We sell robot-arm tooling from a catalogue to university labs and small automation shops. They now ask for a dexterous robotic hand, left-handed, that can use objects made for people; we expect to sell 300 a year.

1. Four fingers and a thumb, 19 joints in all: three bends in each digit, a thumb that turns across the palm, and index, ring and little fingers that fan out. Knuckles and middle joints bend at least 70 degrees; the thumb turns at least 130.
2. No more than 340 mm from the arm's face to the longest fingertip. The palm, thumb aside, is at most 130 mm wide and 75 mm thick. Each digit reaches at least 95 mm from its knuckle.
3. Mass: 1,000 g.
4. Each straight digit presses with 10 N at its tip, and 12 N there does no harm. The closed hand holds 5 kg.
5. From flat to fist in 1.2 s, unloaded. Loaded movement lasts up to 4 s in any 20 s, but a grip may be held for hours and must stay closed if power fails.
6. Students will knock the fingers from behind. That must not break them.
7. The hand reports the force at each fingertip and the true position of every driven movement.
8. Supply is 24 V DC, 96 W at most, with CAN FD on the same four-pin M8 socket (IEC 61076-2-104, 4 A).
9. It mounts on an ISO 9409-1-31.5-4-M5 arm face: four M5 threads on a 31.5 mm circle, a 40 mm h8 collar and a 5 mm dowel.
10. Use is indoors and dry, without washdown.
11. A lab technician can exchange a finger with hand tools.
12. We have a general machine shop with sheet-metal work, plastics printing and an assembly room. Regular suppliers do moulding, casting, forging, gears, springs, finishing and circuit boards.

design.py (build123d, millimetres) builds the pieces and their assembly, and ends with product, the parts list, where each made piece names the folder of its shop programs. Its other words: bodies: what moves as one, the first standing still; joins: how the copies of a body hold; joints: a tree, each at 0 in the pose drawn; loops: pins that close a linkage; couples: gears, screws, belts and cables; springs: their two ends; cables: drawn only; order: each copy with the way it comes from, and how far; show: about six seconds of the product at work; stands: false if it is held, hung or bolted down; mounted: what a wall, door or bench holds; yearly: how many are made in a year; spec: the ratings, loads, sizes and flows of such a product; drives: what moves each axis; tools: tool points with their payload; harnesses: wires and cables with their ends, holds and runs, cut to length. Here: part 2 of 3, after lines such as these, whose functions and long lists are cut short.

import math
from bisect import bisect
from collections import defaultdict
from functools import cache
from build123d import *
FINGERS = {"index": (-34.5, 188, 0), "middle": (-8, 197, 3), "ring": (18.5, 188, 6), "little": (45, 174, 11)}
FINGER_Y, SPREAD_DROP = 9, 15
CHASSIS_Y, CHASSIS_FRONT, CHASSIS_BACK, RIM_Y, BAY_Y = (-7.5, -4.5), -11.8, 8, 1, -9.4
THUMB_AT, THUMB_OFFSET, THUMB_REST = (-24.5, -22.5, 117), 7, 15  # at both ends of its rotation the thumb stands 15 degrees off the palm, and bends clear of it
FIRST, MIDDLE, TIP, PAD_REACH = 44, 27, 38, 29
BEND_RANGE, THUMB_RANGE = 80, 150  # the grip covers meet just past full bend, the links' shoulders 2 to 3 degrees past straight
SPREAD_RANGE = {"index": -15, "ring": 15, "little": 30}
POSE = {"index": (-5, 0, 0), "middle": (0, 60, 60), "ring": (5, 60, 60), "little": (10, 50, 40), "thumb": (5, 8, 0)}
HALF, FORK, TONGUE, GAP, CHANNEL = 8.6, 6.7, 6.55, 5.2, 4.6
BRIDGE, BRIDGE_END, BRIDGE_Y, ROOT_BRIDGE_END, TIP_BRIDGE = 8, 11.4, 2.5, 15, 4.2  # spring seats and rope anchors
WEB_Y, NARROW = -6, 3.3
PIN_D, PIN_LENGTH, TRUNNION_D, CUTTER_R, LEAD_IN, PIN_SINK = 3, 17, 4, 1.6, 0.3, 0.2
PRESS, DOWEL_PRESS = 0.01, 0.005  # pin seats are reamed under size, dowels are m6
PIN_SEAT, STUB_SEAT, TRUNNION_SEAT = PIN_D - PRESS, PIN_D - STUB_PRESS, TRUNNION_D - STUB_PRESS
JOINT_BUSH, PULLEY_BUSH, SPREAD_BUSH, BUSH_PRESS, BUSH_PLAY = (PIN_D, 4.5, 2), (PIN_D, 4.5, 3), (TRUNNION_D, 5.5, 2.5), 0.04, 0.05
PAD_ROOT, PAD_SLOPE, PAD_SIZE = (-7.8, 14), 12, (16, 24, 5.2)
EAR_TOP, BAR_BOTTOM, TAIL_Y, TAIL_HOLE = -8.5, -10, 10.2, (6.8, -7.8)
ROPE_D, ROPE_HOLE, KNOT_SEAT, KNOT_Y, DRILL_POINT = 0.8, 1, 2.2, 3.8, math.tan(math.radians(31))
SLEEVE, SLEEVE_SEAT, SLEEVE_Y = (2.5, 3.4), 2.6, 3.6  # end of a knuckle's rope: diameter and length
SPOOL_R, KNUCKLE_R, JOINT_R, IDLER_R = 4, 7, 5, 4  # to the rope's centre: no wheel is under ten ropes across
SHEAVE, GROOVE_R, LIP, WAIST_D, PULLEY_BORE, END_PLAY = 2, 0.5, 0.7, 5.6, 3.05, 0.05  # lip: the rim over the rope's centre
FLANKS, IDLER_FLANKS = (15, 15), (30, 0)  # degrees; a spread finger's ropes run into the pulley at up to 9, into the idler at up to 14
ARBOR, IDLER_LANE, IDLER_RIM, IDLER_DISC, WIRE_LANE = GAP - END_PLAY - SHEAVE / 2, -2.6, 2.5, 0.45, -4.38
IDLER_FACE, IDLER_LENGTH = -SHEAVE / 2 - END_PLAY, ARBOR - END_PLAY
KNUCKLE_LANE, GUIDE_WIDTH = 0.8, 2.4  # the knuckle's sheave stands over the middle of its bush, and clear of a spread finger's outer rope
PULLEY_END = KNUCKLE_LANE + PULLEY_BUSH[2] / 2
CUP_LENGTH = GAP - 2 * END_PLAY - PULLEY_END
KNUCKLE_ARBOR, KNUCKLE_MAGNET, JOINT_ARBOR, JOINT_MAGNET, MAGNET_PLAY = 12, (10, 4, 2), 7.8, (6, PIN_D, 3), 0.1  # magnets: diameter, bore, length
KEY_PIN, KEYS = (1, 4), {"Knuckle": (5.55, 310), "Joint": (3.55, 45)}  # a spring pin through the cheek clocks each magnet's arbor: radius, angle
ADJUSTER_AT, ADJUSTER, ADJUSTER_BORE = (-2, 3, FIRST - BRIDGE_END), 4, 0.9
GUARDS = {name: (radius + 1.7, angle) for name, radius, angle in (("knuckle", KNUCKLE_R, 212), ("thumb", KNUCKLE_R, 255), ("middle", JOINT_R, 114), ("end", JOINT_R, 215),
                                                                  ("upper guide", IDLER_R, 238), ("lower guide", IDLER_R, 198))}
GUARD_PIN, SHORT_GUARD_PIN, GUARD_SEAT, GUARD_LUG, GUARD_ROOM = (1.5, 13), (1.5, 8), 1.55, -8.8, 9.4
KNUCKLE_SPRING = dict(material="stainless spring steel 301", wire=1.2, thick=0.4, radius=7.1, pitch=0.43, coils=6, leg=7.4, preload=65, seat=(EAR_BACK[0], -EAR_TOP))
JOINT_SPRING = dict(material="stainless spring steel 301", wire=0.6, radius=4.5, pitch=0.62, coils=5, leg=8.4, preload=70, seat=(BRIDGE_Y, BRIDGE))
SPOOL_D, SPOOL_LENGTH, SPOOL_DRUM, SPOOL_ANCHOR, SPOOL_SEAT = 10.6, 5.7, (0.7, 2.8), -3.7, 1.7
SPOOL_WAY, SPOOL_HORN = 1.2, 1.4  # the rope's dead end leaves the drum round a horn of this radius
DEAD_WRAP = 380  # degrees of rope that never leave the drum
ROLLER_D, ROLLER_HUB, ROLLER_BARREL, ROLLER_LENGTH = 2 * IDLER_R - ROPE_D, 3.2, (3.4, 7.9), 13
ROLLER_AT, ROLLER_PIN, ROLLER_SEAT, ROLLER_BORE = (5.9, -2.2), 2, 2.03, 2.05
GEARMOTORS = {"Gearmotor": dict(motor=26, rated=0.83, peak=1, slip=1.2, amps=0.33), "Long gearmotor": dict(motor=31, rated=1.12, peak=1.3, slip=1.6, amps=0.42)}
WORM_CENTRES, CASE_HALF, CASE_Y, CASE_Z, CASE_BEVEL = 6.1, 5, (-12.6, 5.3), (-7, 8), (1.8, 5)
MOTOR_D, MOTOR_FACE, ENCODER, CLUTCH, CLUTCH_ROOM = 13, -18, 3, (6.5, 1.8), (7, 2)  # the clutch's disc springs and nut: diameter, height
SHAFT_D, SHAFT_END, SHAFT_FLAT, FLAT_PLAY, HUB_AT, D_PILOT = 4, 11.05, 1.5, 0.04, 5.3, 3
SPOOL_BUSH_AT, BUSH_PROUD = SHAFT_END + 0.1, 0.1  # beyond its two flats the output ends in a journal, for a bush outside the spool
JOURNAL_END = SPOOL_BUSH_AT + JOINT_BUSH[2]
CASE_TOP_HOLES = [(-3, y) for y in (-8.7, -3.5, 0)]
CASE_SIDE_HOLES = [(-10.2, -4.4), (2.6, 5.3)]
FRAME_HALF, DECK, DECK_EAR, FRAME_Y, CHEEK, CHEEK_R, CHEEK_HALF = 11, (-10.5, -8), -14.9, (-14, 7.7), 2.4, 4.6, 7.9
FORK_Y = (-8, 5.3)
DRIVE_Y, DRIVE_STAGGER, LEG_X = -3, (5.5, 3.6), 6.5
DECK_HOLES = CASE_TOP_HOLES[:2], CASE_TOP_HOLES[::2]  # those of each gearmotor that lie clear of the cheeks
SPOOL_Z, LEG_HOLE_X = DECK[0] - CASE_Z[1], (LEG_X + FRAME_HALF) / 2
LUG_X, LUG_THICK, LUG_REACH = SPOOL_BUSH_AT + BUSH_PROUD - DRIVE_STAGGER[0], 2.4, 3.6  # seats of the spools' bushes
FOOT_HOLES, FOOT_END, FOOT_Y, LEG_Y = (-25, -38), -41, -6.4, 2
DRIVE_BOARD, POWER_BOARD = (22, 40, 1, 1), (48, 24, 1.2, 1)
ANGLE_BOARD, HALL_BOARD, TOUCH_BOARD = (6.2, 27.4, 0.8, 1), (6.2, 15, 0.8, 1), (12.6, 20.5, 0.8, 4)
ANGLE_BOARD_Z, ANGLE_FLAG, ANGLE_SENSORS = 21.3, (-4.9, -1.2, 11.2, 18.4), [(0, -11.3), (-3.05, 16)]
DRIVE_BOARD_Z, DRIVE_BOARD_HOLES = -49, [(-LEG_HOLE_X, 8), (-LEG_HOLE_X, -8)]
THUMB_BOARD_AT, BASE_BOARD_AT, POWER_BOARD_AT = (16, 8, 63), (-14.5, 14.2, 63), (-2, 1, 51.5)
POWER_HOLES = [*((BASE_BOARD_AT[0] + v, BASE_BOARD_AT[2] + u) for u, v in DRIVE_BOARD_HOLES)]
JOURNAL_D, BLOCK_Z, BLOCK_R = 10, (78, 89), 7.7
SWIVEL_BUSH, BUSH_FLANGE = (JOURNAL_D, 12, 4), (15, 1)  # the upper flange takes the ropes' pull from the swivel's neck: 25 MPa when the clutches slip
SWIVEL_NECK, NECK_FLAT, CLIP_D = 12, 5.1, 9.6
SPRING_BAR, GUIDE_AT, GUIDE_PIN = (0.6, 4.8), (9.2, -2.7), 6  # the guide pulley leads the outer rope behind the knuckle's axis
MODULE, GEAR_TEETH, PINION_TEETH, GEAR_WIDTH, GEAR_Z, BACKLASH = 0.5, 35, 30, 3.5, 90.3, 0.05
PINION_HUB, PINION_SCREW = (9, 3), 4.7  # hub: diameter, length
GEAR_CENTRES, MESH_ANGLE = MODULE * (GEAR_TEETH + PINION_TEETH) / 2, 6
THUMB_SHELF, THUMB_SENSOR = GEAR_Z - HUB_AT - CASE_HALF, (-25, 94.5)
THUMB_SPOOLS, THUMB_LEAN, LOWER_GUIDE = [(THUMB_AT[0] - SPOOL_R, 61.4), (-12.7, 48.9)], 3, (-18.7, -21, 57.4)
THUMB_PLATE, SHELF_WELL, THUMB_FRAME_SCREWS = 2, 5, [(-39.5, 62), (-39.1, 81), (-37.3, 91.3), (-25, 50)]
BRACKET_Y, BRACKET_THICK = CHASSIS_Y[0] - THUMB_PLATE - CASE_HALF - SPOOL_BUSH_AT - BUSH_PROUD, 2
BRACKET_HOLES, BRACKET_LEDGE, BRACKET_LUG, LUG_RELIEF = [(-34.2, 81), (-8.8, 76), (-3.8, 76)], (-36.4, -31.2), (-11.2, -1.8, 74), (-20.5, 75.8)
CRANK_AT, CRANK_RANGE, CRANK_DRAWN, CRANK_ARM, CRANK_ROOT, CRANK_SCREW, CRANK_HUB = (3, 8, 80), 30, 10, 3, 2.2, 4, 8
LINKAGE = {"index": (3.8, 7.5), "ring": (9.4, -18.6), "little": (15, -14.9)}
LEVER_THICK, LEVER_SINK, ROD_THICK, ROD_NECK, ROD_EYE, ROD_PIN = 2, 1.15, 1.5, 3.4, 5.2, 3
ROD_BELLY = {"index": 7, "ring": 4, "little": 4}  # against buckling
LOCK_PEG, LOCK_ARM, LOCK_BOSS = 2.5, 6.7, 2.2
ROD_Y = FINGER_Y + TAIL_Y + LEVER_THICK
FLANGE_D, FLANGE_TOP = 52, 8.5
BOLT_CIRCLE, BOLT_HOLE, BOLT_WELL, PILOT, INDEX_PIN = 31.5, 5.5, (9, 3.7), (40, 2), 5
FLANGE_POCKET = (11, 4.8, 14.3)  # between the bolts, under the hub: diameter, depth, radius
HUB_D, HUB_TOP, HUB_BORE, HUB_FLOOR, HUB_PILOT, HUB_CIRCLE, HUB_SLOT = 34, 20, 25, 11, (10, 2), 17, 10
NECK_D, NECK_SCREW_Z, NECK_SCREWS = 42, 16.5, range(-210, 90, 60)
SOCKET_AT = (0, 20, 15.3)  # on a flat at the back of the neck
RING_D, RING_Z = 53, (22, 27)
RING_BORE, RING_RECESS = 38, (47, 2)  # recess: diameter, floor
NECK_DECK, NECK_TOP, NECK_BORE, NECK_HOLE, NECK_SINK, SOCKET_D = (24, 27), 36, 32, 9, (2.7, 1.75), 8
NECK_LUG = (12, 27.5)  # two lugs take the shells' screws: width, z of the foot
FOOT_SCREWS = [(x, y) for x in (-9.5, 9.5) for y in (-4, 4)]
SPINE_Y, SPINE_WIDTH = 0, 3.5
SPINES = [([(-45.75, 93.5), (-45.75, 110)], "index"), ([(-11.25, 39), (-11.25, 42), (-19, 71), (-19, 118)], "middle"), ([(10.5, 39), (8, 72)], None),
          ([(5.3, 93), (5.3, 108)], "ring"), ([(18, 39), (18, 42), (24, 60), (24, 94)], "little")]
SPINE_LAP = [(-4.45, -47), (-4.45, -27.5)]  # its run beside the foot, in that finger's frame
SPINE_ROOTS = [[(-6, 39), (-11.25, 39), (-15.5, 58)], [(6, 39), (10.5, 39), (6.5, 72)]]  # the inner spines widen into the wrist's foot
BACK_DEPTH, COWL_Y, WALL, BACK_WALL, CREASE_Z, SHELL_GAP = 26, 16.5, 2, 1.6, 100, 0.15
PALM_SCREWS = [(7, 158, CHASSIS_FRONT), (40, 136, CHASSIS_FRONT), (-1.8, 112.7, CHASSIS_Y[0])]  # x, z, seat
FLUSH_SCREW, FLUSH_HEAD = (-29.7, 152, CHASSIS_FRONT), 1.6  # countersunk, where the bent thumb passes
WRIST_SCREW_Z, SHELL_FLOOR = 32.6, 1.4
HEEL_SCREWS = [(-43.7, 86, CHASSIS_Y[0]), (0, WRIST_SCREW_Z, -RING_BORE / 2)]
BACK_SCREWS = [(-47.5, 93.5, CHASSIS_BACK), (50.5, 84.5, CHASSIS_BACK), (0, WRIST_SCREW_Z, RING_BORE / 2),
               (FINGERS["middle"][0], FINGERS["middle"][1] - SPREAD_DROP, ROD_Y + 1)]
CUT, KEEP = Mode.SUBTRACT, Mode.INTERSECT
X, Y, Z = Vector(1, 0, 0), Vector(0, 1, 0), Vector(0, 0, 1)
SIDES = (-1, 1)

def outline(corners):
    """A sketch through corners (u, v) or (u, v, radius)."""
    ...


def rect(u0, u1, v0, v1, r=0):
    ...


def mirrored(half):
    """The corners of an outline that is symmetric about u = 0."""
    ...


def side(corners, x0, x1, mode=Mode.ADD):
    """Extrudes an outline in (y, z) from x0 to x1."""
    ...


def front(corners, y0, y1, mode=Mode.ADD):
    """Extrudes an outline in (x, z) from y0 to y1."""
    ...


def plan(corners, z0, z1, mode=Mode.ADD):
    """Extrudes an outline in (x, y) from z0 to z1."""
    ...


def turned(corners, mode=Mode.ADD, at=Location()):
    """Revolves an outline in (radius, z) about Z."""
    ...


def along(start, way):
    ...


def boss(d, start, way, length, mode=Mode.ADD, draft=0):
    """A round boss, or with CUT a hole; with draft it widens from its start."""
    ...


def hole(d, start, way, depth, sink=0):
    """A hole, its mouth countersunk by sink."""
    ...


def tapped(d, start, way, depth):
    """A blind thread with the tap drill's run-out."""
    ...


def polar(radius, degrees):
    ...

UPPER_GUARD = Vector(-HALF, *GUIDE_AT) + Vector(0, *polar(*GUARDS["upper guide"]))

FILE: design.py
# ======================================================================== Pulleys, spools and springs
def d_profile(d, flat):
    """Corners of the bore that takes a shaft with a flat toward X."""
    r = d / 2
    start = math.degrees(math.acos((flat + 0.02) / r))
    quarter = (180 - start) / 2
    return [polar(r, start), *((*polar(r / math.cos(math.radians(quarter / 2)), start + quarter * (k + 0.5)), r) for k in range(4)), polar(r, -start)]


def output_profile():
    """Corners of the bore that takes a gearmotor's output, with its two flats."""
    r, flat = SHAFT_D / 2, SHAFT_FLAT + FLAT_PLAY
    half = math.sqrt(r * r - flat * flat)
    return [corner for s in SIDES for corner in ((s * flat, s * half), (0, s * r * r / half, r), (-s * flat, s * half))]


def d_bore(length):
    """A broached bore for a gearmotor's output, which enters from below. Its flats carry the torque, with 290 MPa in a spool when the clutch slips."""
    plan(output_profile(), 0, length, CUT)
    hole(D_PILOT, (0, 0, 0), Z, length, (SHAFT_D - D_PILOT) / 2 + LEAD_IN)


def rope_groove(radius, z, flanks=FLANKS):
    """Corners of a round-bottomed groove in a rim, its two flanks flared by these angles."""
    rim, centre = radius + LIP, radius - ROPE_D / 2 + GROOVE_R
    (a, p), (b, q) = ((GROOVE_R / math.cos(math.radians(flank)), math.tan(math.radians(flank))) for flank in flanks)
    apex = (a + b) / (p + q)
    return [(rim, z - a - p * (rim - centre)), (centre - apex, z - a + p * apex, GROOVE_R), (rim, z + b + q * (rim - centre))]


def magnet_seat(magnet):
    """Cuts an arbor's bore, the seat in which its magnet is bonded on the bench, and the slot for its key."""
    d, depth, key = magnet[0] + MAGNET_PLAY, magnet[2] + MAGNET_PLAY, KEY_PIN[0]
    hole(d, (0, 0, 0), Z, depth)
    hole(PULLEY_BORE, (0, 0, depth), Z, ARBOR, PIN_SINK)
    plan(rect(d / 2 - key, d, -key / 2, key / 2, key / 2), 0, CUP_LENGTH, CUT)


def idler(radius, disc=0):
    """A sheave with a long bore and a waist that the sensor wires pass; a disc of this radius keeps a slack rope from them."""
    rim, wall = radius + LIP, max(disc, radius + LIP)
    with BuildPart() as part:
        turned([(0, 0), (rim, 0), *rope_groove(radius, IDLER_FACE - IDLER_LANE, IDLER_FLANKS)[:2], (wall, IDLER_RIM - IDLER_DISC), (wall, IDLER_RIM),
                (WAIST_D / 2, IDLER_RIM), (WAIST_D / 2, IDLER_LENGTH), (0, IDLER_LENGTH)])
        hole(PULLEY_BORE, (0, 0, 0), Z, IDLER_LENGTH, PIN_SINK)
    return part.part


@cache
def make_knuckle_pulley():
    """It turns on a pressed bush. Its cone leads a slack outer rope back to the idler beside it."""
    rim, hub, seat, lane, length = KNUCKLE_R + LIP, KNUCKLE_ARBOR / 2 - 0.2, PULLEY_BUSH[1], KNUCKLE_LANE + SHEAVE / 2, PULLEY_END + SHEAVE / 2
    with BuildPart() as part:
        turned([(0, 0), (IDLER_R + LIP, 0), (IDLER_R + LIP + KNUCKLE_LANE, KNUCKLE_LANE), (rim, KNUCKLE_LANE), *rope_groove(KNUCKLE_R, lane),
                (rim, KNUCKLE_LANE + SHEAVE), (hub, KNUCKLE_LANE + SHEAVE), (hub, length), (0, length)])
        hole(seat, (0, 0, 0), Z, length, PIN_SINK)
    return part.part


@cache
def make_magnet_cup():
    """The knuckle spring's arbor, which stands still with the magnet."""
    with BuildPart() as part:
        boss(KNUCKLE_ARBOR, (0, 0, 0), Z, CUP_LENGTH)
        magnet_seat(KNUCKLE_MAGNET)
    return part.part


@cache
def make_joint_pulley():
    """Spring arbor and sheave in one. It turns with the middle link and its pin, so nothing slides in its bore."""
    rim, length = JOINT_R + LIP, ARBOR + SHEAVE
    with BuildPart() as part:
        turned([(0, 0), (JOINT_ARBOR / 2, 0), (JOINT_ARBOR / 2, ARBOR), (rim, ARBOR), *rope_groove(JOINT_R, ARBOR + SHEAVE / 2), (rim, length), (0, length)])
        magnet_seat(JOINT_MAGNET)
    return part.part


@cache
def make_knuckle_idler():
    return idler(IDLER_R, KNUCKLE_R + LIP)


@cache
def make_thumb_idler():
    return idler(IDLER_R)


@cache
def make_coupling_pulley():
    return idler(JOINT_R)


@cache
def make_guide_pulley():
    rim = IDLER_R + LIP
    with BuildPart() as part:
        turned([(PULLEY_BORE / 2, 0), (rim, 0), *rope_groove(IDLER_R, GUIDE_WIDTH / 2), (rim, GUIDE_WIDTH), (PULLEY_BORE / 2, GUIDE_WIDTH)])
    return part.part


@cache
def make_guide_roller():
    with BuildPart() as part:
        boss(ROLLER_HUB, (0, 0, 0), Z, ROLLER_LENGTH)
        turned(rect(0, ROLLER_D / 2, *ROLLER_BARREL))
        hole(ROLLER_BORE, (0, 0, 0), Z, ROLLER_LENGTH)
    return part.part


@cache
def make_spool():
    """It lies between the output's shoulder and the outer bush. The rope is laid into a keyhole in its flange, with the knot in the seat."""
    r, root, (z0, z1) = SPOOL_D / 2, SPOOL_R - ROPE_D / 2, SPOOL_DRUM
    with BuildPart() as part:
        turned([(0, 0), (r, 0), (r, z0), (root, z0), (root, z1), (r, z1), (r, SPOOL_LENGTH), (0, SPOOL_LENGTH)])
        d_bore(SPOOL_LENGTH)
        mouth = SPOOL_WAY / 2 + SPOOL_HORN
        side(mirrored([(mouth, z1 - 0.5), (mouth, z1), (SPOOL_WAY / 2, z1, SPOOL_HORN), (SPOOL_WAY / 2, SPOOL_LENGTH)]), -r, -root - 0.05, CUT)
        hole(KNOT_SEAT, (SPOOL_ANCHOR, 0, SPOOL_LENGTH), -Z, SPOOL_SEAT)
    return part.part


def leg_angle(spring, seat):
    """How far a leg turns past the link's direction to bear on the edge (y, z) of its seat."""
    return math.degrees(math.asin((spring["radius"] + spring["wire"] / 2) / math.hypot(*seat)) - math.atan2(*seat))


def spring_wind(spring, bend):
    """Degrees of wire in the coil when the joint stands at this bend."""
    return 360 * spring["coils"] + leg_angle(spring, spring["seat"]) + leg_angle(spring, (BRIDGE_Y, BRIDGE)) + bend


def spring_path(spring, bend):
    turns = spring_wind(spring, bend) / 360
    with BuildLine(mode=Mode.PRIVATE) as path:
        coil = Helix(spring["pitch"], spring["pitch"] * turns, spring["radius"])
        Line(coil @ 0 - (coil % 0) * spring["leg"], coil @ 0)
        Line(coil @ 1, coil @ 1 + (coil % 1) * spring["leg"])
    return path.wire(), coil @ 0 - (coil % 0) * spring["leg"], coil % 0, coil @ 1 + (coil % 1) * spring["leg"]


def torsion_spring(spring, bend):
    path, start, heading, _ = spring_path(spring, bend)
    with BuildPart() as part:
        if "thick" in spring:
            coil = path.edges().sort_by(SortBy.LENGTH)[-1]
            ends = [Plane(coil @ t, x_dir=(coil % t).cross(Z), z_dir=coil % t) * outline(mirrored([(spring["wire"] / 2, s * spring["thick"] / 2) for s in SIDES])) for t in (0, 1)]
            sweep(ends[0], coil, is_frenet=True)
            for t, s in enumerate(SIDES):
                extrude(ends[t], spring["leg"], dir=(coil % t) * s)
        else:
            with BuildSketch(Plane(start, z_dir=heading)):
                Circle(spring["wire"] / 2)
            sweep(path=path)
    return part.part


@cache
def make_knuckle_spring(bend=0):
    return torsion_spring(KNUCKLE_SPRING, bend)


@cache
def make_joint_spring(bend=0):
    return torsion_spring(JOINT_SPRING, bend)


# ======================================================================== Frames and chassis
def frame_at(origin, x, z):
    return Plane(Vector(origin), x_dir=x, z_dir=z).location


def point(place, *at):
    return (place * Pos(*at)).position


def way(place, *direction):
    return point(place, *direction) - place.position


def spread_axis(name):
    x, z, _ = FINGERS[name]
    return Pos(x, FINGER_Y, z - SPREAD_DROP)


def module_place(name):
    return spread_axis(name) * Rot(0, FINGERS[name][2], 0)


# Gearmotors: the place of the case, and the side on which the output stands
FINGER_DRIVES = [(Pos(0, DRIVE_Y, SPOOL_Z) * Rot(0, 0, turn) * Pos(-DRIVE_STAGGER[0], DRIVE_STAGGER[1] + WORM_CENTRES, 0), 1) for turn in (0, 180)]
THUMB_DRIVES = [(Pos(x, CHASSIS_Y[0] - THUMB_PLATE - CASE_HALF, z) * Rot(0, -THUMB_LEAN, 0) * frame_at((0, 0, 0), Y, -X), -1) for x, z in THUMB_SPOOLS]
SWIVEL_DRIVE = (Pos(*polar(GEAR_CENTRES, MESH_ANGLE)) * frame_at((*THUMB_AT[:2], GEAR_Z - HUB_AT), -Z, -X), -1)
SPREAD_DRIVE = (frame_at(CRANK_AT, -Y, X), -1)
THUMB_BOARD = frame_at(THUMB_BOARD_AT, -Z, Y)
BASE_BOARD = frame_at(BASE_BOARD_AT, Z, Y)
LOWER_GUIDE_AT = frame_at(LOWER_GUIDE, X, -Y)
LOWER_GUARD = point(LOWER_GUIDE_AT, *polar(*GUARDS["lower guide"]), -GUIDE_WIDTH / 2)


def side_holes(drive):
    """Mouths of the two fixing holes on the side of a gearmotor's case away from its output."""
    case, out = drive
    return [point(case, -out * CASE_HALF, y, z) for y, z in CASE_SIDE_HOLES]


def clutch_room(drive):
    """Cuts the room for the clutch's nut, between those holes."""
    case, out = drive
    hole(CLUTCH_ROOM[0], point(case, -out * CASE_HALF, 0, 0), way(case, -out, 0, 0), CLUTCH_ROOM[1])


@cache
def make_finger_frame():
    """Deck for two gearmotors, fork for the knuckle, a foot for the chassis and a leg for the drive board; foot and leg each seat a spool's bush."""
    board_holes = [DRIVE_BOARD_Z + v for _, v in DRIVE_BOARD_HOLES]
    with BuildPart() as part:
        plan(rect(-FRAME_HALF, FRAME_HALF, FRAME_Y[0], FRAME_Y[1]), *DECK)
        plan(rect(LUG_X, FRAME_HALF, DECK_EAR, FRAME_Y[0]), *DECK)
        for (case, _), s, (y0, y1), end in zip(FINGER_DRIVES, (1, -1), ((LEG_Y, FRAME_Y[1]), (FOOT_Y, FRAME_Y[0])), (board_holes[1] - 3, FOOT_END)):
            low, y = SPOOL_Z - LUG_REACH, case.position.Y
            front([(s * u, *rest) for u, *rest in ((FRAME_HALF, DECK[0]), (FRAME_HALF, end), (LEG_X, end), (LEG_X, low - 1.5, 3), (LUG_X, low), (LUG_X, DECK[0]))], y0, y1)
            front(rect(s * LUG_X, s * (LUG_X + LUG_THICK), low, SPOOL_Z + LUG_REACH), y1, y + s * LUG_REACH)
            hole(JOINT_BUSH[1], (s * LUG_X, y, SPOOL_Z), X * s, LUG_THICK + 0.1, PIN_SINK)
        for y in (FORK_Y[0] - CHEEK, FORK_Y[1]):
            front(mirrored([(CHEEK_HALF, DECK[1]), (CHEEK_HALF, ROLLER_AT[1] + 0.9, 2), (2, CHEEK_R, CHEEK_R)]), y, y + CHEEK)
        plan(rect(-3, 3, -7.9, 2.8, 2.1), *DECK, CUT)
        for y, inward in ((FORK_Y[0] - CHEEK, Y), (FORK_Y[1] + CHEEK, -Y)):
            hole(SPREAD_BUSH[1], (0, y, 0), inward, CHEEK, PIN_SINK)
        hole(LOCK_PEG, (0, FRAME_Y[1], -LOCK_ARM), -Y, 20, LEAD_IN)
        for s in SIDES:
            hole(ROLLER_SEAT, (s * ROLLER_AT[0], FRAME_Y[1], ROLLER_AT[1]), -Y, 20)
        for (case, _), holes in zip(FINGER_DRIVES, DECK_HOLES):
            for x, y in holes:
                hole(2.2, point(case, x, y, CASE_Z[1]), Z, 3)
        for z in FOOT_HOLES:
            hole(2, (-LEG_HOLE_X, FRAME_Y[0], z), Y, 8)
        for z in board_holes:
            hole(2, (LEG_HOLE_X, FRAME_Y[1], z), -Y, 8)
    return part.part


@cache
def make_thumb_frame():
    """Plate for the thumb's two gearmotors, bearing block for the swivel, shelf for the gearmotor that turns it, ledge and lug for the guide bracket."""
    x, y, _ = THUMB_AT
    back, shelf, (left, right, low) = CHASSIS_Y[0], THUMB_SHELF, BRACKET_LUG
    with BuildPart() as part:
        front([(-42.5, 57, 3), (-26, 43, 3), (-6.6, 43, 1), (-6.6, 62.5, 1), (-22.5, 62.5, 2.6), (-22.5, low, 2.6), (right, low), (right, shelf),
               (x + BLOCK_R, shelf), (x + BLOCK_R, 97.6, 1), (-39.8, 97.6, 4), (-39.8, 84.5, 6), (-41.9, 81, 3), (-39.8, 75, 6), (-39.8, 68, 3), (-42.5, 65, 2)], back - THUMB_PLATE, back)
        x0, x1 = BRACKET_LEDGE
        plan([(x0, back), (x0, BRACKET_Y), (x1, BRACKET_Y), (x1, y - BLOCK_R + 3), (x1 + 3, y - BLOCK_R, 5), (x + BLOCK_R, y - BLOCK_R, BLOCK_R), (x + BLOCK_R, back)], *BLOCK_Z)
        plan([(x, back), (x, y - BLOCK_R), (left, y - 6.3), (left, back)], BLOCK_Z[0], shelf)
        front([(right, shelf), (right, low), (left, low), (left, BLOCK_Z[0], 2.6), (x, BLOCK_Z[0]), (x, shelf)], BRACKET_Y, back)
        plan(rect(left - 3, right, LUG_RELIEF[0], back - THUMB_PLATE - 0.1), low, LUG_RELIEF[1], CUT)  # over the knuckle's motor
        for z, inward in zip(BLOCK_Z, (Z, -Z)):
            hole(SWIVEL_BUSH[1], (x, y, z), inward, 6, LEAD_IN)
        u, v = THUMB_SENSOR  # the Hall board lies flush in a rebate, nearly 4 mm clear of the gear's teeth
        front(rect(u - HALL_BOARD[1] / 2 - 0.8, left, v - HALL_BOARD[0] / 2 - 0.05, CREASE_Z, 2.1), back - THUMB_PLATE, back - THUMB_PLATE + HALL_BOARD[2], CUT)
        for u, v in BRACKET_HOLES:
            tapped(2, (u, BRACKET_Y, v), Y, 4.8)
        for drive in (SWIVEL_DRIVE, *THUMB_DRIVES):
            clutch_room(drive)
        for mouth in (mouths := side_holes(SWIVEL_DRIVE)):
            hole(2.2, mouth, -Z, THUMB_PLATE)
        plan(rect(mouths[0].X - 2.5, 10, mouths[0].Y - 3.5, 2, 4.1), low, BLOCK_Z[0], CUT)
        hole(SHELF_WELL, mouths[1] - Z * THUMB_PLATE, -Z, 4)
        for drive in THUMB_DRIVES:
            for mouth in side_holes(drive):
                hole(2.2, mouth, Y, THUMB_PLATE)
        for u, v in THUMB_FRAME_SCREWS:
            hole(2.2, (u, back, v), -Y, THUMB_PLATE)
    return part.part


@cache
def make_guide_bracket():
    """Carries the outer bushes of the thumb's spools, and the pulley that turns its outer rope into the journal."""
    (x, y, z), face = LOWER_GUIDE, BRACKET_Y - BRACKET_THICK
    with BuildPart() as part:
        front([(-37, 84, 2.7), (-31.4, 84, 2.7), (-31.4, 79.4, 1), (-33, 76.5, 3.2), (-32.6, 72.6, 3.2), (-25.5, 64.6, 3.2), (-18.5, 63, 3.2), (-11.4, 73, 3), (-11.4, 79, 2.5),
               (-0.9, 79, 2.5), (-0.9, 74, 2.5), (-11.5, 61, 6), (-8.4, 45.4, 3.4), (-14.3, 45.4, 3.4), (-26, 54.3, 3), (-31.8, 59.9, 3.5), (-37, 76, 6)], face, BRACKET_Y)
        seat = y - GUIDE_WIDTH / 2 - 0.1
        boss(6.5, (x, seat, z), -Y, seat - BRACKET_Y)
        hole(STUB_SEAT, (x, seat, z), -Y, seat - face, PIN_SINK)
        hole(GUARD_SEAT, LOWER_GUARD, -Y, 10)
        for u, v in THUMB_SPOOLS:
            hole(JOINT_BUSH[1], (u, BRACKET_Y, v), -Y, BRACKET_THICK, PIN_SINK)
        for u, v in BRACKET_HOLES:
            hole(2.2, (u, face, v), Y, BRACKET_THICK, LEVER_SINK)
    return part.part


def in_module(name, corners):
    return [(*tuple(point(module_place(name), c[0], 0, c[1]))[::2], *c[2:]) for c in corners]


@cache
def make_chassis():
    y0, y1 = CHASSIS_Y
    foot = NECK_DECK[1]
    left = [(-13, foot), (-13, NECK_TOP + 1, 2.1), (-29, NECK_TOP + 1, 5), (-45, 54, 20), (-50, 68, 20)]
    right = [(53, 70, 12), (24, NECK_TOP + 1, 5), (13, NECK_TOP + 1, 2.1), (13, foot)]
    with BuildPart() as part:
        front([*left, (-50, 96), (-47.5, 98, 3.2), (-47.5, 160, 1), (-24, 160, 3.2), (-22, 168, 2), (-4, 168), (-4, 162.5), (20, 162.5), (20, 148),
               (47, 146), (47, 100, 6), (53, 92, 4), *right], y0, y1)
        # Rim, and the foot that stands in the neck
        front([*left, (-50, 96), (-47.5, 96), (-47.5, 68.5, 18), (-43, 55.5, 18), (-28, 39, 4), (-6, 39), (-6, foot)], y1, RIM_Y)
        front([(6, foot), (6, 39), (23, 39, 4), (50.5, 71, 10), (50.5, 87), (53, 87), *right], y1, RIM_Y)
        for s in SIDES:
            front(rect(s * 6, s * 13, foot, 39), y1, CHASSIS_BACK)
        for run, name in SPINES:
            spine = run + (in_module(name, SPINE_LAP) if name else [])
            front([*((u + SPINE_WIDTH / 2, v) for u, v in spine), *((u - SPINE_WIDTH / 2, v) for u, v in reversed(spine))], y1, SPINE_Y)
        for root in SPINE_ROOTS:
            front(root, y1, SPINE_Y)
        # Ribs that carry the palm shell's screws past the worm housings
        front([(-33, 148.5, 3), (-33, 155.1, 3), (10.5, 160.9, 3), (10.5, 154.5, 3)], CHASSIS_FRONT, y0)
        front(rect(35.5, 43.5, 129, 139.5, 3), CHASSIS_FRONT, y0)
        for name in FINGERS:
            lug, low = -LUG_X - LUG_THICK - 0.3, SPOOL_Z - LUG_REACH - 0.9
            front(in_module(name, [(lug, 10), (lug, low, CUTTER_R), (-6.45, low), (-6.45, -26.6, CUTTER_R), (12.7, -26.6, CUTTER_R), (12.7, 10)]), BAY_Y, y1, CUT)
            front(in_module(name, rect(-FRAME_HALF - 0.05, -LEG_X + 0.05, FOOT_END - 2, 10, CUTTER_R)), FINGER_Y + FRAME_Y[0], y1, CUT)
            front(in_module(name, rect(-2.5, 8 if name == "little" else 10.5, -56, -33, 3.2)), y0, y1, CUT)
            for z in FOOT_HOLES:
                hole(2.2, point(module_place(name), -LEG_HOLE_X, FRAME_Y[0], z), -Y, 3)
                hole(4.4, point(module_place(name), -LEG_HOLE_X, y0 - FINGER_Y, z), -Y, 6)
        for window in (rect(-46.5, -39.5, 68, 79.5, 3.2), rect(-41, -23, 99, 113, 3.2), rect(-16, -6, 94, 121, 3.2), rect(10, 21, 100.5, 112.5, 3.2), rect(28, 45.5, 78, 97.5, 3.2),
                       rect(-2.5, 5, 33, 69, 3.2), rect(13.2, 20.2, 56, 68, 3.2), rect(13.5, 20.5, 77, 93, 3.2), rect(-32, -23, 76, 90, 3.2), rect(-15.5, -6, 63, 85, 3.2),
                       [(28, 54, 3.2), (28, 74, 3.2), (47, 74, 3.2), (45, 68, 3.2), (34, 54, 3.2)]):
            front(window, y0, y1, CUT)
        # Pedestal of the spread gearmotor, posts for the boards and the back shell
        x, y, z = CRANK_AT
        front(rect(x - 6.8, x + 8.4, z - 5.6, z + 13.2, 2), y1, y - CASE_HALF)
        post = point(THUMB_BOARD, *DRIVE_BOARD_HOLES[0])
        front(rect(post.X - 2.5, post.X + 2.5, post.Z, z), y1, y - CASE_HALF)
        clutch_room(SPREAD_DRIVE)
        for mouth in side_holes(SPREAD_DRIVE):
            hole(2.2, mouth, -Y, 3)
            hole(4.2, mouth - Y * 2, -Y, 10)
        posts = [*((*at, POWER_BOARD_AT[1]) for at in POWER_HOLES), *BACK_SCREWS[:2],
                 *((*tuple(point(THUMB_BOARD, *at))[::2], CHASSIS_BACK) for at in DRIVE_BOARD_HOLES)]
        for u, v, top in posts:
            boss(5, (u, y1, v), Y, top - y1)
            tapped(2, (u, top, v), -Y, 4.8)
        for u, v, seat in [*PALM_SCREWS, FLUSH_SCREW, HEEL_SCREWS[0], *((*at, y0) for at in THUMB_FRAME_SCREWS)]:
            hole(2, (u, seat, v), Y, 8)
        for drive in THUMB_DRIVES:
            for mouth in side_holes(drive):
                hole(4.2, mouth + Y * THUMB_PLATE, Y, 2.2)
        for u, v in FOOT_SCREWS:
            tapped(3, (u, v, foot), Z, 6)
    return part.part


# ======================================================================== Thumb gears and spread linkage
def spur_teeth(teeth):
    """A sketch of an involute spur gear, 20 degrees."""
    pitch = MODULE * teeth / 2
    base, root, tip = pitch * math.cos(math.radians(20)), pitch - 1.25 * MODULE, pitch + MODULE
    involute = lambda r: math.degrees(math.tan(a := math.acos(min(base / r, 1))) - a)
    half = lambda r: 90 / teeth - math.degrees(BACKLASH / 2 / pitch) + involute(pitch) - involute(r)
    with BuildSketch(mode=Mode.PRIVATE) as sketch:
        with BuildLine():
            for k in range(teeth):
                at = 360 * k / teeth
                for s in SIDES:
                    ThreePointArc([polar(r, at + s * half(r)) for r in (root, pitch, tip)])
                Line(polar(tip, at - half(tip)), polar(tip, at + half(tip)))
                Line(polar(root, at + half(root)), polar(root, at + 360 / teeth - half(root)))
        make_face()
    return sketch.sketch


@cache
def make_thumb_gear():
    """Its broached flat drives the swivel's neck, with 120 MPa at the current limit."""
    with BuildPart() as part:
        extrude(spur_teeth(GEAR_TEETH), GEAR_WIDTH, dir=Z)
        plan(d_profile(SWIVEL_NECK, NECK_FLAT), 0, GEAR_WIDTH, CUT)
    return part.part


@cache
def make_thumb_pinion():
    d, length = PINION_HUB
    with BuildPart() as part:
        extrude(spur_teeth(PINION_TEETH), GEAR_WIDTH, dir=Z)
        boss(d, (0, 0, GEAR_WIDTH), Z, length)
        d_bore(GEAR_WIDTH + length)
        hole(2, (d / 2, 0, PINION_SCREW), -X, d / 2)
    return part.part


CRANK_LENGTH = ROD_Y - CRANK_AT[1] - HUB_AT
CRANK = Pos(CRANK_AT) * Rot(0, CRANK_RANGE / 2 - CRANK_DRAWN, 0) * frame_at((0, HUB_AT, 0), X, Y)

@cache
def make_spread_crank():
    reach = max(radius for radius, _ in LINKAGE.values())
    with BuildPart() as part:
        boss(CRANK_HUB, (0, 0, 0), Z, CRANK_LENGTH - CRANK_ARM)
        plan([(-4.2, -4.2, 4.2), (reach + 3, -4.2, 3), (reach + 3, 4.2, 3), (-4.2, 4.2, 4.2)], CRANK_LENGTH - CRANK_ARM, CRANK_LENGTH)
        plan([(-4.2, -4.2, 4.2), (6.5, -4.2, 3), (6.5, 4.2, 3), (-4.2, 4.2, 4.2)], CRANK_ROOT, CRANK_LENGTH)
        d_bore(CRANK_LENGTH)
        hole(2, (-5, 0, CRANK_SCREW), X, 5)
        for radius, _ in LINKAGE.values():
            tapped(2, (radius, 0, CRANK_LENGTH), -Z, CRANK_ARM)
    return part.part


def lever_place(name):
    """Levers lie flat on the knuckle's tails: own X across the finger, own -Y toward its tip."""
    return spread_axis(name) * Rot(0, POSE[name][0], 0) * frame_at((0, TAIL_Y, 0), X, Y)


def lever_pin(name):
    """The rod's pin on a lever, level with the axis at half spread."""
    return polar(LINKAGE[name][1], -SPREAD_RANGE[name] / 2)


LEVER_HOLES = [(s * TAIL_HOLE[0], -SPREAD_DROP - TAIL_HOLE[1]) for s in SIDES]


@cache
def make_spread_lever(name):
    u, v = lever_pin(name)
    s, top = math.copysign(1, u), LEVER_HOLES[0][1] - 3
    with BuildPart() as part:
        elbow = [(s * 9.5, v - 2.8, 1.5)] if abs(u) > 13 else []
        plan([(-s * 9.5, top, 2.9), (s * 9.5, top, 2.9), *elbow, (u + s * 2.8, v - 2.8, 2.7), (u + s * 2.8, v + 2.8, 2.7), (s * 4, v + 2.8, 3), (-s * 9.5, top + 5.5, 2.5)], 0, LEVER_THICK)
        for at in LEVER_HOLES:
            hole(2.2, (*at, LEVER_THICK), -Z, LEVER_THICK, LEVER_SINK)
        hole(2, (u, v, 0), Z, LEVER_THICK)
    return part.part


@cache
def make_knuckle_lock():
    """Takes the lever's place on the middle finger: its peg, relieved toward the axis, stands in the frame's cheek."""
    top, (u, v) = LEVER_HOLES[0][1] - 3, polar(LOCK_ARM, 90 + FINGERS["middle"][2])
    with BuildPart() as part:
        boss(LOCK_PEG - 0.02, (u, v, 0), -Z, LOCK_BOSS + 2.3)
        plan(rect(u - 2, u + 2, v - 0.95, v + 0.95), -5, 0, KEEP)
        boss(5, (u, v, 0), -Z, LOCK_BOSS)
        plan(mirrored([(9.5, top, 2.9), (9.5, top + 6, 3), (3.4, 2, 3.2), (3.4, LOCK_ARM + 3, 3)]), 0, LEVER_THICK + 1)
        for at in LEVER_HOLES:
            hole(2.2, (*at, LEVER_THICK + 1), -Z, 3, LEVER_SINK)
        hole(2, (0, 0, 0), Z, 3)
    return part.part


def rod_ends(name):
    return point(CRANK, LINKAGE[name][0], 0, CRANK_LENGTH), point(lever_place(name), *lever_pin(name), LEVER_THICK)


def rod_length(name):
    low, high = rod_ends(name)
    return (high - low).length


@cache
def make_spread_rod(name):
    length, r, w = rod_length(name), ROD_EYE / 2, ROD_NECK / 2
    end = [(r, -r, r), (r, 0.9, r), (w, 2.6, 3), (w, 12, 20), (ROD_BELLY[name] / 2, 28, 20)]
    with BuildPart() as part:
        plan(mirrored([*end, *((u, length - v, radius) for u, v, radius in reversed(end))]), 0, ROD_THICK)
        for y in (0, length):
            hole(ROD_PIN, (0, y, 0), Z, ROD_THICK)
    return part.part


# ======================================================================== Wrist
def neck_screw_ways():
    return [Vector(*polar(1, angle)) for angle in NECK_SCREWS]


def bolt_circle(d):
    return [polar(d / 2, 45 + 90 * k) for k in range(4)]


@cache
def make_flange():
    r, pilot, seat, bore = FLANGE_D / 2, PILOT[0] / 2 + 0.005, PILOT[1], HUB_PILOT[0] / 2
    with BuildPart() as part:
        turned([(bore, seat), (pilot, seat), (pilot, LEAD_IN), (pilot + LEAD_IN, 0), (r - 0.5, 0), (r, 0.5), (r, FLANGE_TOP - 0.8), (r - 0.8, FLANGE_TOP),
                (bore + LEAD_IN, FLANGE_TOP), (bore, FLANGE_TOP - LEAD_IN)])
        for at in bolt_circle(BOLT_CIRCLE):
            hole(BOLT_HOLE, (*at, 0), Z, FLANGE_TOP)
            hole(BOLT_WELL[0], (*at, FLANGE_TOP), -Z, BOLT_WELL[1])
        hole(INDEX_PIN, (0, BOLT_CIRCLE / 2, 0), Z, FLANGE_TOP)
        d, depth, radius = FLANGE_POCKET
        for angle in (0, 180, 270):
            hole(d, (*polar(radius, angle), FLANGE_TOP), -Z, depth)
        for at in bolt_circle(HUB_CIRCLE):
            hole(3, (*at, 0), Z, FLANGE_TOP)
    return part.part


@cache
def make_wrist_hub():
    """Covers the flange's bolts and carries the neck."""
    r, pilot, low = HUB_D / 2 - 0.02, HUB_PILOT[0] / 2 - 0.02, FLANGE_TOP - HUB_PILOT[1]
    with BuildPart() as part:
        turned([(0, low), (pilot - 0.5, low), (pilot, low + 0.5), (pilot, FLANGE_TOP), (r, FLANGE_TOP), (r, HUB_TOP - 0.5), (r - 0.5, HUB_TOP),
                (HUB_BORE / 2, HUB_TOP), (HUB_BORE / 2, HUB_FLOOR), (0, HUB_FLOOR)])
        plan(rect(-HUB_SLOT / 2, HUB_SLOT / 2, 0, HUB_D), HUB_FLOOR, HUB_TOP, CUT)  # the socket and its leads pass here
        for at in bolt_circle(HUB_CIRCLE):
            hole(3.2, (*at, FLANGE_TOP), Z, HUB_FLOOR - FLANGE_TOP)
        for out in neck_screw_ways():
            hole(2.5, out * (r + 1) + Z * NECK_SCREW_Z, -out, 7)
    return part.part


@cache
def make_neck():
    r, bore, seat = NECK_D / 2, HUB_D / 2, RING_BORE / 2 - 0.03
    with BuildPart() as part:
        turned([(bore + 0.5, FLANGE_TOP), (r - 0.5, FLANGE_TOP), (r, FLANGE_TOP + 0.5), (r, RING_Z[0]), (seat, RING_Z[0]), (seat, NECK_TOP - 0.5), (seat - 0.5, NECK_TOP),
                (NECK_BORE / 2 + 0.5, NECK_TOP), (NECK_BORE / 2, NECK_TOP - 0.5), (NECK_BORE / 2, NECK_DECK[1]), (NECK_HOLE / 2, NECK_DECK[1]), (NECK_HOLE / 2, NECK_DECK[0]),
                (bore, NECK_DECK[0]), (bore, FLANGE_TOP + 0.5)])
        for out in neck_screw_ways():
            hole(NECK_SINK[0], out * r + Z * NECK_SCREW_Z, -out, 5, NECK_SINK[1])
        for s in SIDES:
            hole(2, (0, s * r, WRIST_SCREW_Z), Y * -s, 7)
            plan(rect(s * NECK_LUG[0] / 2, s * r, -r, r), NECK_LUG[1], NECK_TOP, CUT)
        for u, v in FOOT_SCREWS:
            hole(3.4, (u, v, NECK_DECK[0]), Z, 3)
        plan(rect(-r, r, SOCKET_AT[1], NECK_D), FLANGE_TOP, RING_Z[0], CUT)
        hole(SOCKET_D, SOCKET_AT, -Y, 5)
    return part.part


@cache
def make_red_ring():
    r, bore, height = RING_D / 2, RING_BORE / 2, RING_Z[1] - RING_Z[0]
    recess, floor = RING_RECESS[0] / 2, RING_RECESS[1]
    with BuildPart() as part:
        turned([(bore + 0.5, 0), (r - 2.5, 0), (r, 2.5), (r, height - 0.4), (r - 0.4, height), (recess, height), (recess, floor), (bore, floor), (bore, 0.5)])
    return part.part


# ======================================================================== Boards
def board(size, holes=()):
    w, l, t, corner = size
    with BuildPart(mode=Mode.PRIVATE) as part:
        plan(rect(-w / 2, w / 2, -l / 2, l / 2, corner), 0, t)
        for at in holes:
            hole(2.2, (*at, 0), Z, t)
    return part.part


POWER_BOARD_HOLES = [(POWER_BOARD_AT[0] - x, z - POWER_BOARD_AT[2]) for x, z in POWER_HOLES]


@cache
def make_drive_board():
    return board(DRIVE_BOARD, DRIVE_BOARD_HOLES)


@cache
def make_power_board():
    return board(POWER_BOARD, POWER_BOARD_HOLES)


def angle_board_corners():
    (w, l, _, r), (x0, x1, y0, y1) = ANGLE_BOARD, ANGLE_FLAG
    return [(-w / 2, -l / 2, r), (w / 2, -l / 2, r), (w / 2, l / 2, r), (x1, l / 2, r), (x1, y1, 0.5), (x0, y1, 0.5), (x0, y0, 0.5), (-w / 2, y0, r)]


@cache
def make_angle_board():
    with BuildPart() as part:
        plan(angle_board_corners(), 0, ANGLE_BOARD[2])
    return part.part


@cache
def make_hall_board():
    return board(HALL_BOARD)


@cache
def make_touch_board():
    return board(TOUCH_BOARD)


# ======================================================================== Bought parts
def motor_end(kind):
    return MOTOR_FACE - GEARMOTORS[kind]["motor"] - ENCODER


@cache
def make_gearmotor(kind):
    """Encoder, coreless motor, planetary gears and worm housing."""
    r, end, (y0, y1), (z0, z1) = MOTOR_D / 2, motor_end(kind), CASE_Y, CASE_Z
    seams = [c for z in (MOTOR_FACE, end + ENCODER) for c in ((r, z + 0.2), (r - 0.2, z), (r, z - 0.2))]
    with BuildPart() as part:
        side([(y0, z0), (y1, z0, 4), (y1, z1, 1.5), (y0 + CASE_BEVEL[0], z1, 1), (y0, z1 - CASE_BEVEL[1])], -CASE_HALF, CASE_HALF)
        front(mirrored([(CASE_HALF, z0), (CASE_HALF, z1 - 1.5), (CASE_HALF - 0.4, z1)]), y0, y1, KEEP)  # a spread finger's rope leans over this edge
        turned([(0, z0), (r - 1.2, z0), (r, z0 - 1.2), *seams, (r, end), (0, end)], at=Pos(0, -WORM_CENTRES, 0))
        hole(SHAFT_D + 0.04, (-CASE_HALF, 0, 0), X, 2 * CASE_HALF)
        for start, end in CASE_THREADS:
            hole(2, start, Vector(end) - Vector(start), 3.7)
    return part.part


CASE_THREADS = [*(((x, y, CASE_Z[1]), (x, y, CASE_Z[1] - 3.7)) for x, y in CASE_TOP_HOLES),
                *(((s * CASE_HALF, y, z), (s * (CASE_HALF - 3.7), y, z)) for y, z in CASE_SIDE_HOLES for s in SIDES)]


@cache
def make_gearmotor_output():
    """The worm wheel drives it through friction cones, which disc springs and a nut on its near end press."""
    r, journal, washer, low = (SHAFT_D - 0.01) / 2, (PIN_D - 0.01) / 2, CLUTCH[0] / 2, -CASE_HALF - CLUTCH[1]
    with BuildPart() as part:
        turned([(0, low + 1), (washer, low + 1), (washer, -CASE_HALF - END_PLAY), (r, -CASE_HALF - END_PLAY), (r, SHAFT_END - LEAD_IN), (r - LEAD_IN, SHAFT_END),
                (journal, SHAFT_END), (journal, JOURNAL_END - PIN_SINK), (journal - PIN_SINK, JOURNAL_END), (0, JOURNAL_END)])
        plan([polar(washer - 0.1, 60 * k) for k in range(6)], low, low + 1)
        for s in SIDES:
            plan(rect(s * SHAFT_FLAT, s * 3, -3, 3), HUB_AT, SHAFT_END, CUT)
    return part.part


@cache
def make_bush(size, flange=None):
    bore, d, length = size[0] + BUSH_PLAY + BUSH_PRESS, size[1] + BUSH_PRESS, size[2]
    with BuildPart() as part:
        turned(rect(bore / 2, d / 2, 0, length))
        if flange:
            turned(rect(bore / 2, flange[0] / 2, -flange[1], 0))
            hole(bore, (0, 0, -flange[1]), Z, length, PIN_SINK)
    return part.part


@cache
def make_ring_magnet(d, bore, length):
    with BuildPart() as part:
        turned(rect(bore / 2 + 0.03, d / 2, 0, length))
    return part.part


@cache
def make_dowel(d, length):
    with BuildPart() as part:
        boss(d + DOWEL_PRESS, (0, 0, 0), Z, length)
        chamfer(part.edges().filter_by(GeomType.CIRCLE), d / 10)
    return part.part


@cache
def make_key_pin():
    """A slotted spring pin, as it sits in its hole."""
    d, length = KEY_PIN
    with BuildPart() as part:
        turned([(0.3 * d, 0), (d / 2 + 0.01, 0), (d / 2 + 0.01, length - LEAD_IN), (0.4 * d, length), (0.3 * d, length)])
        plan(rect(0, d, -0.05, 0.05), 0, length, CUT)
    return part.part


@cache
def make_rope_sleeve():
    """The rope's fibres are spread and potted in its cone."""
    d, length = SLEEVE
    with BuildPart() as part:
        turned([(ROPE_HOLE / 2, (ROPE_HOLE - SLEEVE_SEAT) / 2 * DRILL_POINT, 0.15), (d / 2, (d - SLEEVE_SEAT) / 2 * DRILL_POINT), (d / 2, length), (d / 2 - 0.25, length)])
    return part.part


@cache
def make_screw(kind, d, length, shoulder=0):
    r = d / 2
    head, top = {"cap": ([(r, 0), (0.85 * d + 0.2, 0), (0.85 * d + 0.2, d)], d),
                 "pan": ([(r, 0), (d, 0), (d, 0.8 * d, 0.4 * d)], 0.8 * d),
                 "tapping": ([(r, 0), (1.5, 0), (1.5, 1.3, 0.5)], 1.3),
                 "countersunk": ([(r, -0.62 * d), (1.12 * d, 0)], 0),
                 "shoulder": ([(r, 0), (ROD_PIN / 2 - 0.02, 0), (ROD_PIN / 2 - 0.02, shoulder), (2.4, shoulder), (2.4, shoulder + 0.8)], shoulder + 0.8),
                 "set": ([(r, 0)], 0)}[kind]
    with BuildPart() as part:
        turned([(0, -length), (0.75 * r, -length), (r, 0.25 * r - length), *head, (0, top)])
        with BuildSketch(Plane.XY.offset(top)):
            RegularPolygon(d * (0.25 if kind == "set" else 0.4), 6)
        extrude(amount=-d / 2, mode=CUT)
    return part.part


@cache
def make_standoff():
    with BuildPart() as part:
        with BuildSketch():
            RegularPolygon(1.75, 6, major_radius=False)
        extrude(amount=12)
        boss(2, (0, 0, 0), -Z, 4)
        hole(2, (0, 0, 12), -Z, 5)
    return part.part


@cache
def make_swivel_clip():
    with BuildPart() as part:
        boss(12.6, (-0.3, 0, 0), Z, 1)
        plan(rect(4, 8, -3.4, 3.4, 1.2), 0, 1)
        hole(CLIP_D, (0, 0, 0), Z, 1)
        plan(rect(0, 9, -0.5, 0.5), 0, 1, CUT)
        for s in SIDES:
            hole(1.5, (6.3, 2 * s, 0), Z, 1)
    return part.part


@cache
def make_rope_adjuster():
    with BuildPart() as part:
        with BuildSketch():
            RegularPolygon(1.5, 6, major_radius=False)
        extrude(amount=0.8)
        boss(2, (0, 0, 0), -Z, ADJUSTER)
        hole(ADJUSTER_BORE, (0, 0, -ADJUSTER), Z, ADJUSTER + 1)
        fillet([e for e in part.edges().filter_by(GeomType.CIRCLE) if e.radius < 0.5], 0.4)
    return part.part


@cache
def make_socket():
    """M8 panel connector to IEC 61076-2-104, its mouth toward -Z."""
    with BuildPart() as part:
        with BuildSketch():
            RegularPolygon(5, 6, major_radius=False)
        extrude(amount=-2.5)
        boss(8, (0, 0, -10), Z, 14)
        hole(5.6, (0, 0, -10), Z, 7)
        for at in ((-1.7, 0.5), (1.7, 0.5), (-1.1, -1.45), (1.1, -1.45)):
            boss(1, (*at, -3), -Z, 5)
    return part.part


# ======================================================================== Placing
places, bodies = defaultdict(list), defaultdict(list, palm=[])
joins, joints, couples, loops, drives, springs, ropes, tools = ([] for _ in range(8))
named = {}  # copies that the wiring refers to
MOTOR_SPEED, ROPE_YIELD = 150, 0.92  # degrees a second while a digit moves freely; share of the pull that reaches a joint


def put(piece, place, body="palm", onto=None, by=None):
    """Places a copy, joins it to another if asked, and gives its name."""
    places[piece].append(place)
    copy = f"{piece}-{len(places[piece])}"
    bodies[body].append(copy)
    if onto:
        joins.append([copy, onto, by])
    return copy


def place_of(copy):
    piece, _, number = copy.rpartition("-")
    return places[piece][int(number) - 1]


def step(copies, direction=None, travel=20, **more):
    copies = [copies] if isinstance(copies, str) else list(copies)
    return {"put": copies, **({"from": direction, "travel": travel} if direction is not None else {}), **more}


def group(name, steps, direction=None, travel=20, **more):
    return [{"group": name, "steps": steps}, step("@" + name, direction, travel, **more)]


def screws(piece, seats, out, body="palm", travel=20):
    return step([put(piece, along(seat, out), body) for seat in seats], out, travel)


def hinge(name, on, moves, at, axis, span=None, drawn=0):
    joints.append({"name": name, "type": "hinge", "on": on, "moves": moves, "at": at, "axis": axis, **({"range": sorted([-drawn, span - drawn])} if span else {})})


def bush(piece, mouth, inward, housing, body="palm"):
    """A bush, pressed in from outside until it is flush or on its flange. In a fork it then stands 0.1 proud inside, as the thrust face."""
    return step(put(piece, along(mouth, inward), body, housing, "press"), -inward, 12)


def spool_bush(drive, housing):
    case, out = drive
    return bush("Spool bush", point(case, out * SPOOL_BUSH_AT, 0, 0), way(case, out, 0, 0), housing)


def gearmotor(kind, drive, joint, body, ratio, loss=ROPE_YIELD, flat=None, turn=0):
    """Places a gearmotor that works a joint, its output's flat turned from that way; gives its first step and the place of the hub."""
    case, out = drive
    shaft = frame_at(case.position, way(case, 0, 1, 0) if flat is None else flat, way(case, out, 0, 0)) * Rot(0, 0, turn)
    pair = [put(kind, case), put(f"{kind} output", shaft, body)]
    named[joint] = pair[0]
    drives.append({"joint": joint, "by": pair, **{key: round(GEARMOTORS[kind][key] * ratio * loss, 2) for key in ("rated", "peak")}, "speed": round(MOTOR_SPEED / ratio)})
    return step(pair), shaft * Pos(0, 0, HUB_AT)


def set_screw(hub, height, body):
    return screws("Set screw", [point(hub, SHAFT_FLAT + 3, 0, height)], way(hub, 1, 0, 0), body, 8)


def winch(drive, name, joint, leaves, sense):
    """A gearmotor with its spool. Gives the steps, and the rope from its knot to where it leaves the drum, at that angle round the output."""
    body, (_, bend, curl) = f"{name} {joint} spool", POSE[name]
    kind, radius, drawn_in = ("Long gearmotor", KNUCKLE_R, KNUCKLE_R * bend) if joint == "knuckle" else ("Gearmotor", JOINT_R, JOINT_R * curl + IDLER_R * (BEND_RANGE - bend))
    wound = DEAD_WRAP + drawn_in / SPOOL_R
    first, hub = gearmotor(kind, drive, f"{name} {joint}", body, radius / SPOOL_R, turn=leaves - sense * wound - 180)
    spool = put("Spool", hub, body)
    hinge(body, "palm", body, hub.position, way(hub, 0, 0, -sense))
    rope = [[body, point(hub, SPOOL_ANCHOR, 0, z)] for z in (SPOOL_LENGTH - SPOOL_SEAT / 2, SPOOL_DRUM[1])]
    rope += [["palm", point(hub, *polar(SPOOL_R, 180 + sense * wound * k / 12), SPOOL_DRUM[1] - ROPE_D * (0.5 + wound / 360 * k / 12))] for k in range(1, 13)]
    return [first, step(spool, way(hub, 0, 0, 1), 10)], rope


def round_joint(place, lane, radius, start, end):
    """Points of an arc round a joint; 0 degrees is the back, 90 the way to the tip."""
    count = math.ceil(abs(end - start) / 40)
    return [point(place, lane, *polar(radius, start + (end - start) * k / count)) for k in range(count + 1)]


def wrap(near, far, place, lane, radius, start, end):
    """A rope on a joint's pulley: it runs on at a point of the nearer link and off at one of the farther."""
    angles = [start, *range(end, start, 56 if start > end else -56)[::-1]]
    return [[far if angle == end else near, point(place, lane, *polar(radius, angle))] for angle in angles]


def taut(run):
    """A rope's points, with more beside the ends of each free span so that it lies straight."""
    points = run[:1]
    for (near, a), (far, b) in zip(run, run[1:]):
        steps = [(b - a).normalized() * mm for mm in (0.6, 2, 5) if mm < 0.4 * (b - a).length]
        points += [*([near, a + s] for s in steps), *([far, b - s] for s in steps[::-1])] * ((b - a).length > (5 if near == far else 11)) + [[far, b]]
    return points


def link_places(name):
    """Places of a digit's knuckle, first, middle and tip links."""
    turn, bend, curl = POSE[name]
    if name == "thumb":
        knuckle = Pos(THUMB_AT) * Rot(0, 0, THUMB_REST + turn) * frame_at((-THUMB_OFFSET, 0, 0), Y, -X)
    else:
        knuckle = spread_axis(name) * Rot(0, turn, 0) * Pos(0, 0, SPREAD_DROP)
    first = knuckle * Rot(bend, 0, 0)
    middle = first * Pos(0, 0, FIRST) * Rot(curl, 0, 0)
    return knuckle, first, middle, middle * Pos(0, 0, MIDDLE) * Rot(curl, 0, 0)


def link_bodies(name):
    return "palm" if name == "middle" else f"{name} base", f"{name} proximal", f"{name} medial", f"{name} distal"


def joint_inside(joint, at, bend, tongue, tongue_body, near, far, wheel="Coupling pulley"):
    """Pulley, idler, spring and magnet of a joint that stands at this place of the nearer body; at the end joint the pulley, turned round,
    is only the spring's arbor. Gives the steps that slide them into the tongue and key the magnet, and the ways of the spring's two legs."""
    kind, spring, lane = ("Knuckle", KNUCKLE_SPRING, KNUCKLE_LANE) if joint.endswith("knuckle") else ("Joint", JOINT_SPRING, 0)
    out, driven = way(at, 1, 0, 0), not joint.endswith("end joint")
    arbor = along((GAP - END_PLAY, 0, 0), -X) if driven else along((-SHEAVE / 2, 0, 0), X)
    start = point(arbor, 0, 0, (ARBOR - lane) / 2).X - spring["pitch"] * spring_wind(spring, bend) / 720
    coil = at * Rot(-leg_angle(spring, spring["seat"]), 0, 0) * frame_at((start, 0, 0), Y, X)
    path, near_tip, _, far_tip = spring_path(spring, bend)
    key_at = point(Rot(bend * (tongue_body == far), 0, 0), 0, *polar(*KEYS[kind]))
    arbor = at * frame_at(arbor.position, key_at, way(arbor, 0, 0, 1))
    holder = put("Magnet cup" if kind == "Knuckle" else "Joint pulley", arbor, tongue_body if driven else far)
    steps, key = [step(holder)], []
    if driven:  # the magnet is bonded, and has cured, before it goes into the joint
        steps.append(step(put(f"{kind} magnet", arbor * Pos(0, 0, MAGNET_PLAY), tongue_body, holder, "glue"), out, 6))
        key.append(step(put("Key pin", at * along(key_at + X * (TONGUE - END_PLAY), -X), tongue_body, tongue, "press"), out, 8))
    steps.append(step(copy := put(f"{kind} spring" + (f" at {bend} degrees" if bend else ""), coil, near), way(arbor, 0, 0, -1), 8))
    if kind == "Knuckle":
        pulley = put("Knuckle pulley", at * along((-SHEAVE / 2, 0, 0), X), far)
        steps += group(f"{joint} sheave", [step(pulley), bush("Pulley bush", point(at, PULLEY_END - PULLEY_BUSH[2], 0, 0), out, pulley, far)], -out, 8)
    springs.append({"copy": copy, "from": [near, point(coil, *near_tip)], "to": [far, point(coil, *far_tip)]})
    legs = way(coil, *-(path % 0)), way(coil, *(path % 1))
    legs = [(leg - out * leg.dot(out)).normalized() for leg in legs]
    entry = Z if joint == "thumb knuckle" else -legs[tongue_body == far]
    hinge(joint, near, far, at.position, out, BEND_RANGE, bend)
    return [*group(f"{joint} pulley", steps, entry, 18), step(put(wheel, at * along((IDLER_FACE, 0, 0), -X), far), entry, 18), *key], legs


def joint_bushes(link, z, body):
    place = place_of(link)
    return [bush("Joint bush", point(place, s * HALF, 0, z), way(place, -s, 0, 0), link, body) for s in SIDES]


def joint_pin(at, tongue, body):
    """It is tight in the tongue alone. Pressed in to a depth stop, it pushes out the short slave pin that has kept the pulleys in line against their spring."""
    return step(put("Joint pin", at * along((-PIN_LENGTH / 2, 0, 0), X), body, tongue, "press"), way(at, 1, 0, 0), 20)


def guard_pin(at, guard, tongue, body):
    return step(put("Guard pin", at * along((-GUARD_PIN[1] / 2, *polar(*GUARDS[guard])), X), body, tongue, "glue"), way(at, 1, 0, 0), 20)  # retaining compound


def upper_guide(at, swivel, body):
    out = way(at, -1, 0, 0)
    return [step(put("Guide pulley", at * along((IDLER_LANE - GUIDE_WIDTH / 2, *GUIDE_AT), X), body), Z, 22),
            step(put("Guide pin", at * along((0.1 - TONGUE, *GUIDE_AT), X), body, swivel, "press"), out, 10),
            step(put("Short guard pin", at * along(UPPER_GUARD, X), body, swivel, "glue"), out, 10)]


def lower_guide():
    """The bracket with the spools' bushes, its pulley and that pulley's guard. The gearmotors' screws are tightened after its own, so that the journals run free."""
    bracket, face = put("Guide bracket", Pos()), LOWER_GUIDE_AT * Pos(0, 0, -GUIDE_WIDTH / 2)
    steps = [step(bracket), *(spool_bush(drive, bracket) for drive in THUMB_DRIVES), step(put("Guide pin", face, "palm", bracket, "press"), Y, 8),
             step(put("Guide pulley", face), Y, 8), step(put("Short guard pin", along(LOWER_GUARD, -Y), "palm", bracket, "glue"), Y, 10)]
    return [*group("lower guide", steps, -Y, 15), screws("Bracket screw", [(x, BRACKET_Y - BRACKET_THICK, z) for x, z in BRACKET_HOLES], -Y)]


ANGLE_BOARD_AT = frame_at((0, WEB_Y, ANGLE_BOARD_Z), -X, Y)
PAD_AT = Pos(0, *PAD_ROOT) * Rot(90 - PAD_SLOPE, 0, 0) * Pos(0, PAD_SIZE[1] / 2, 0)
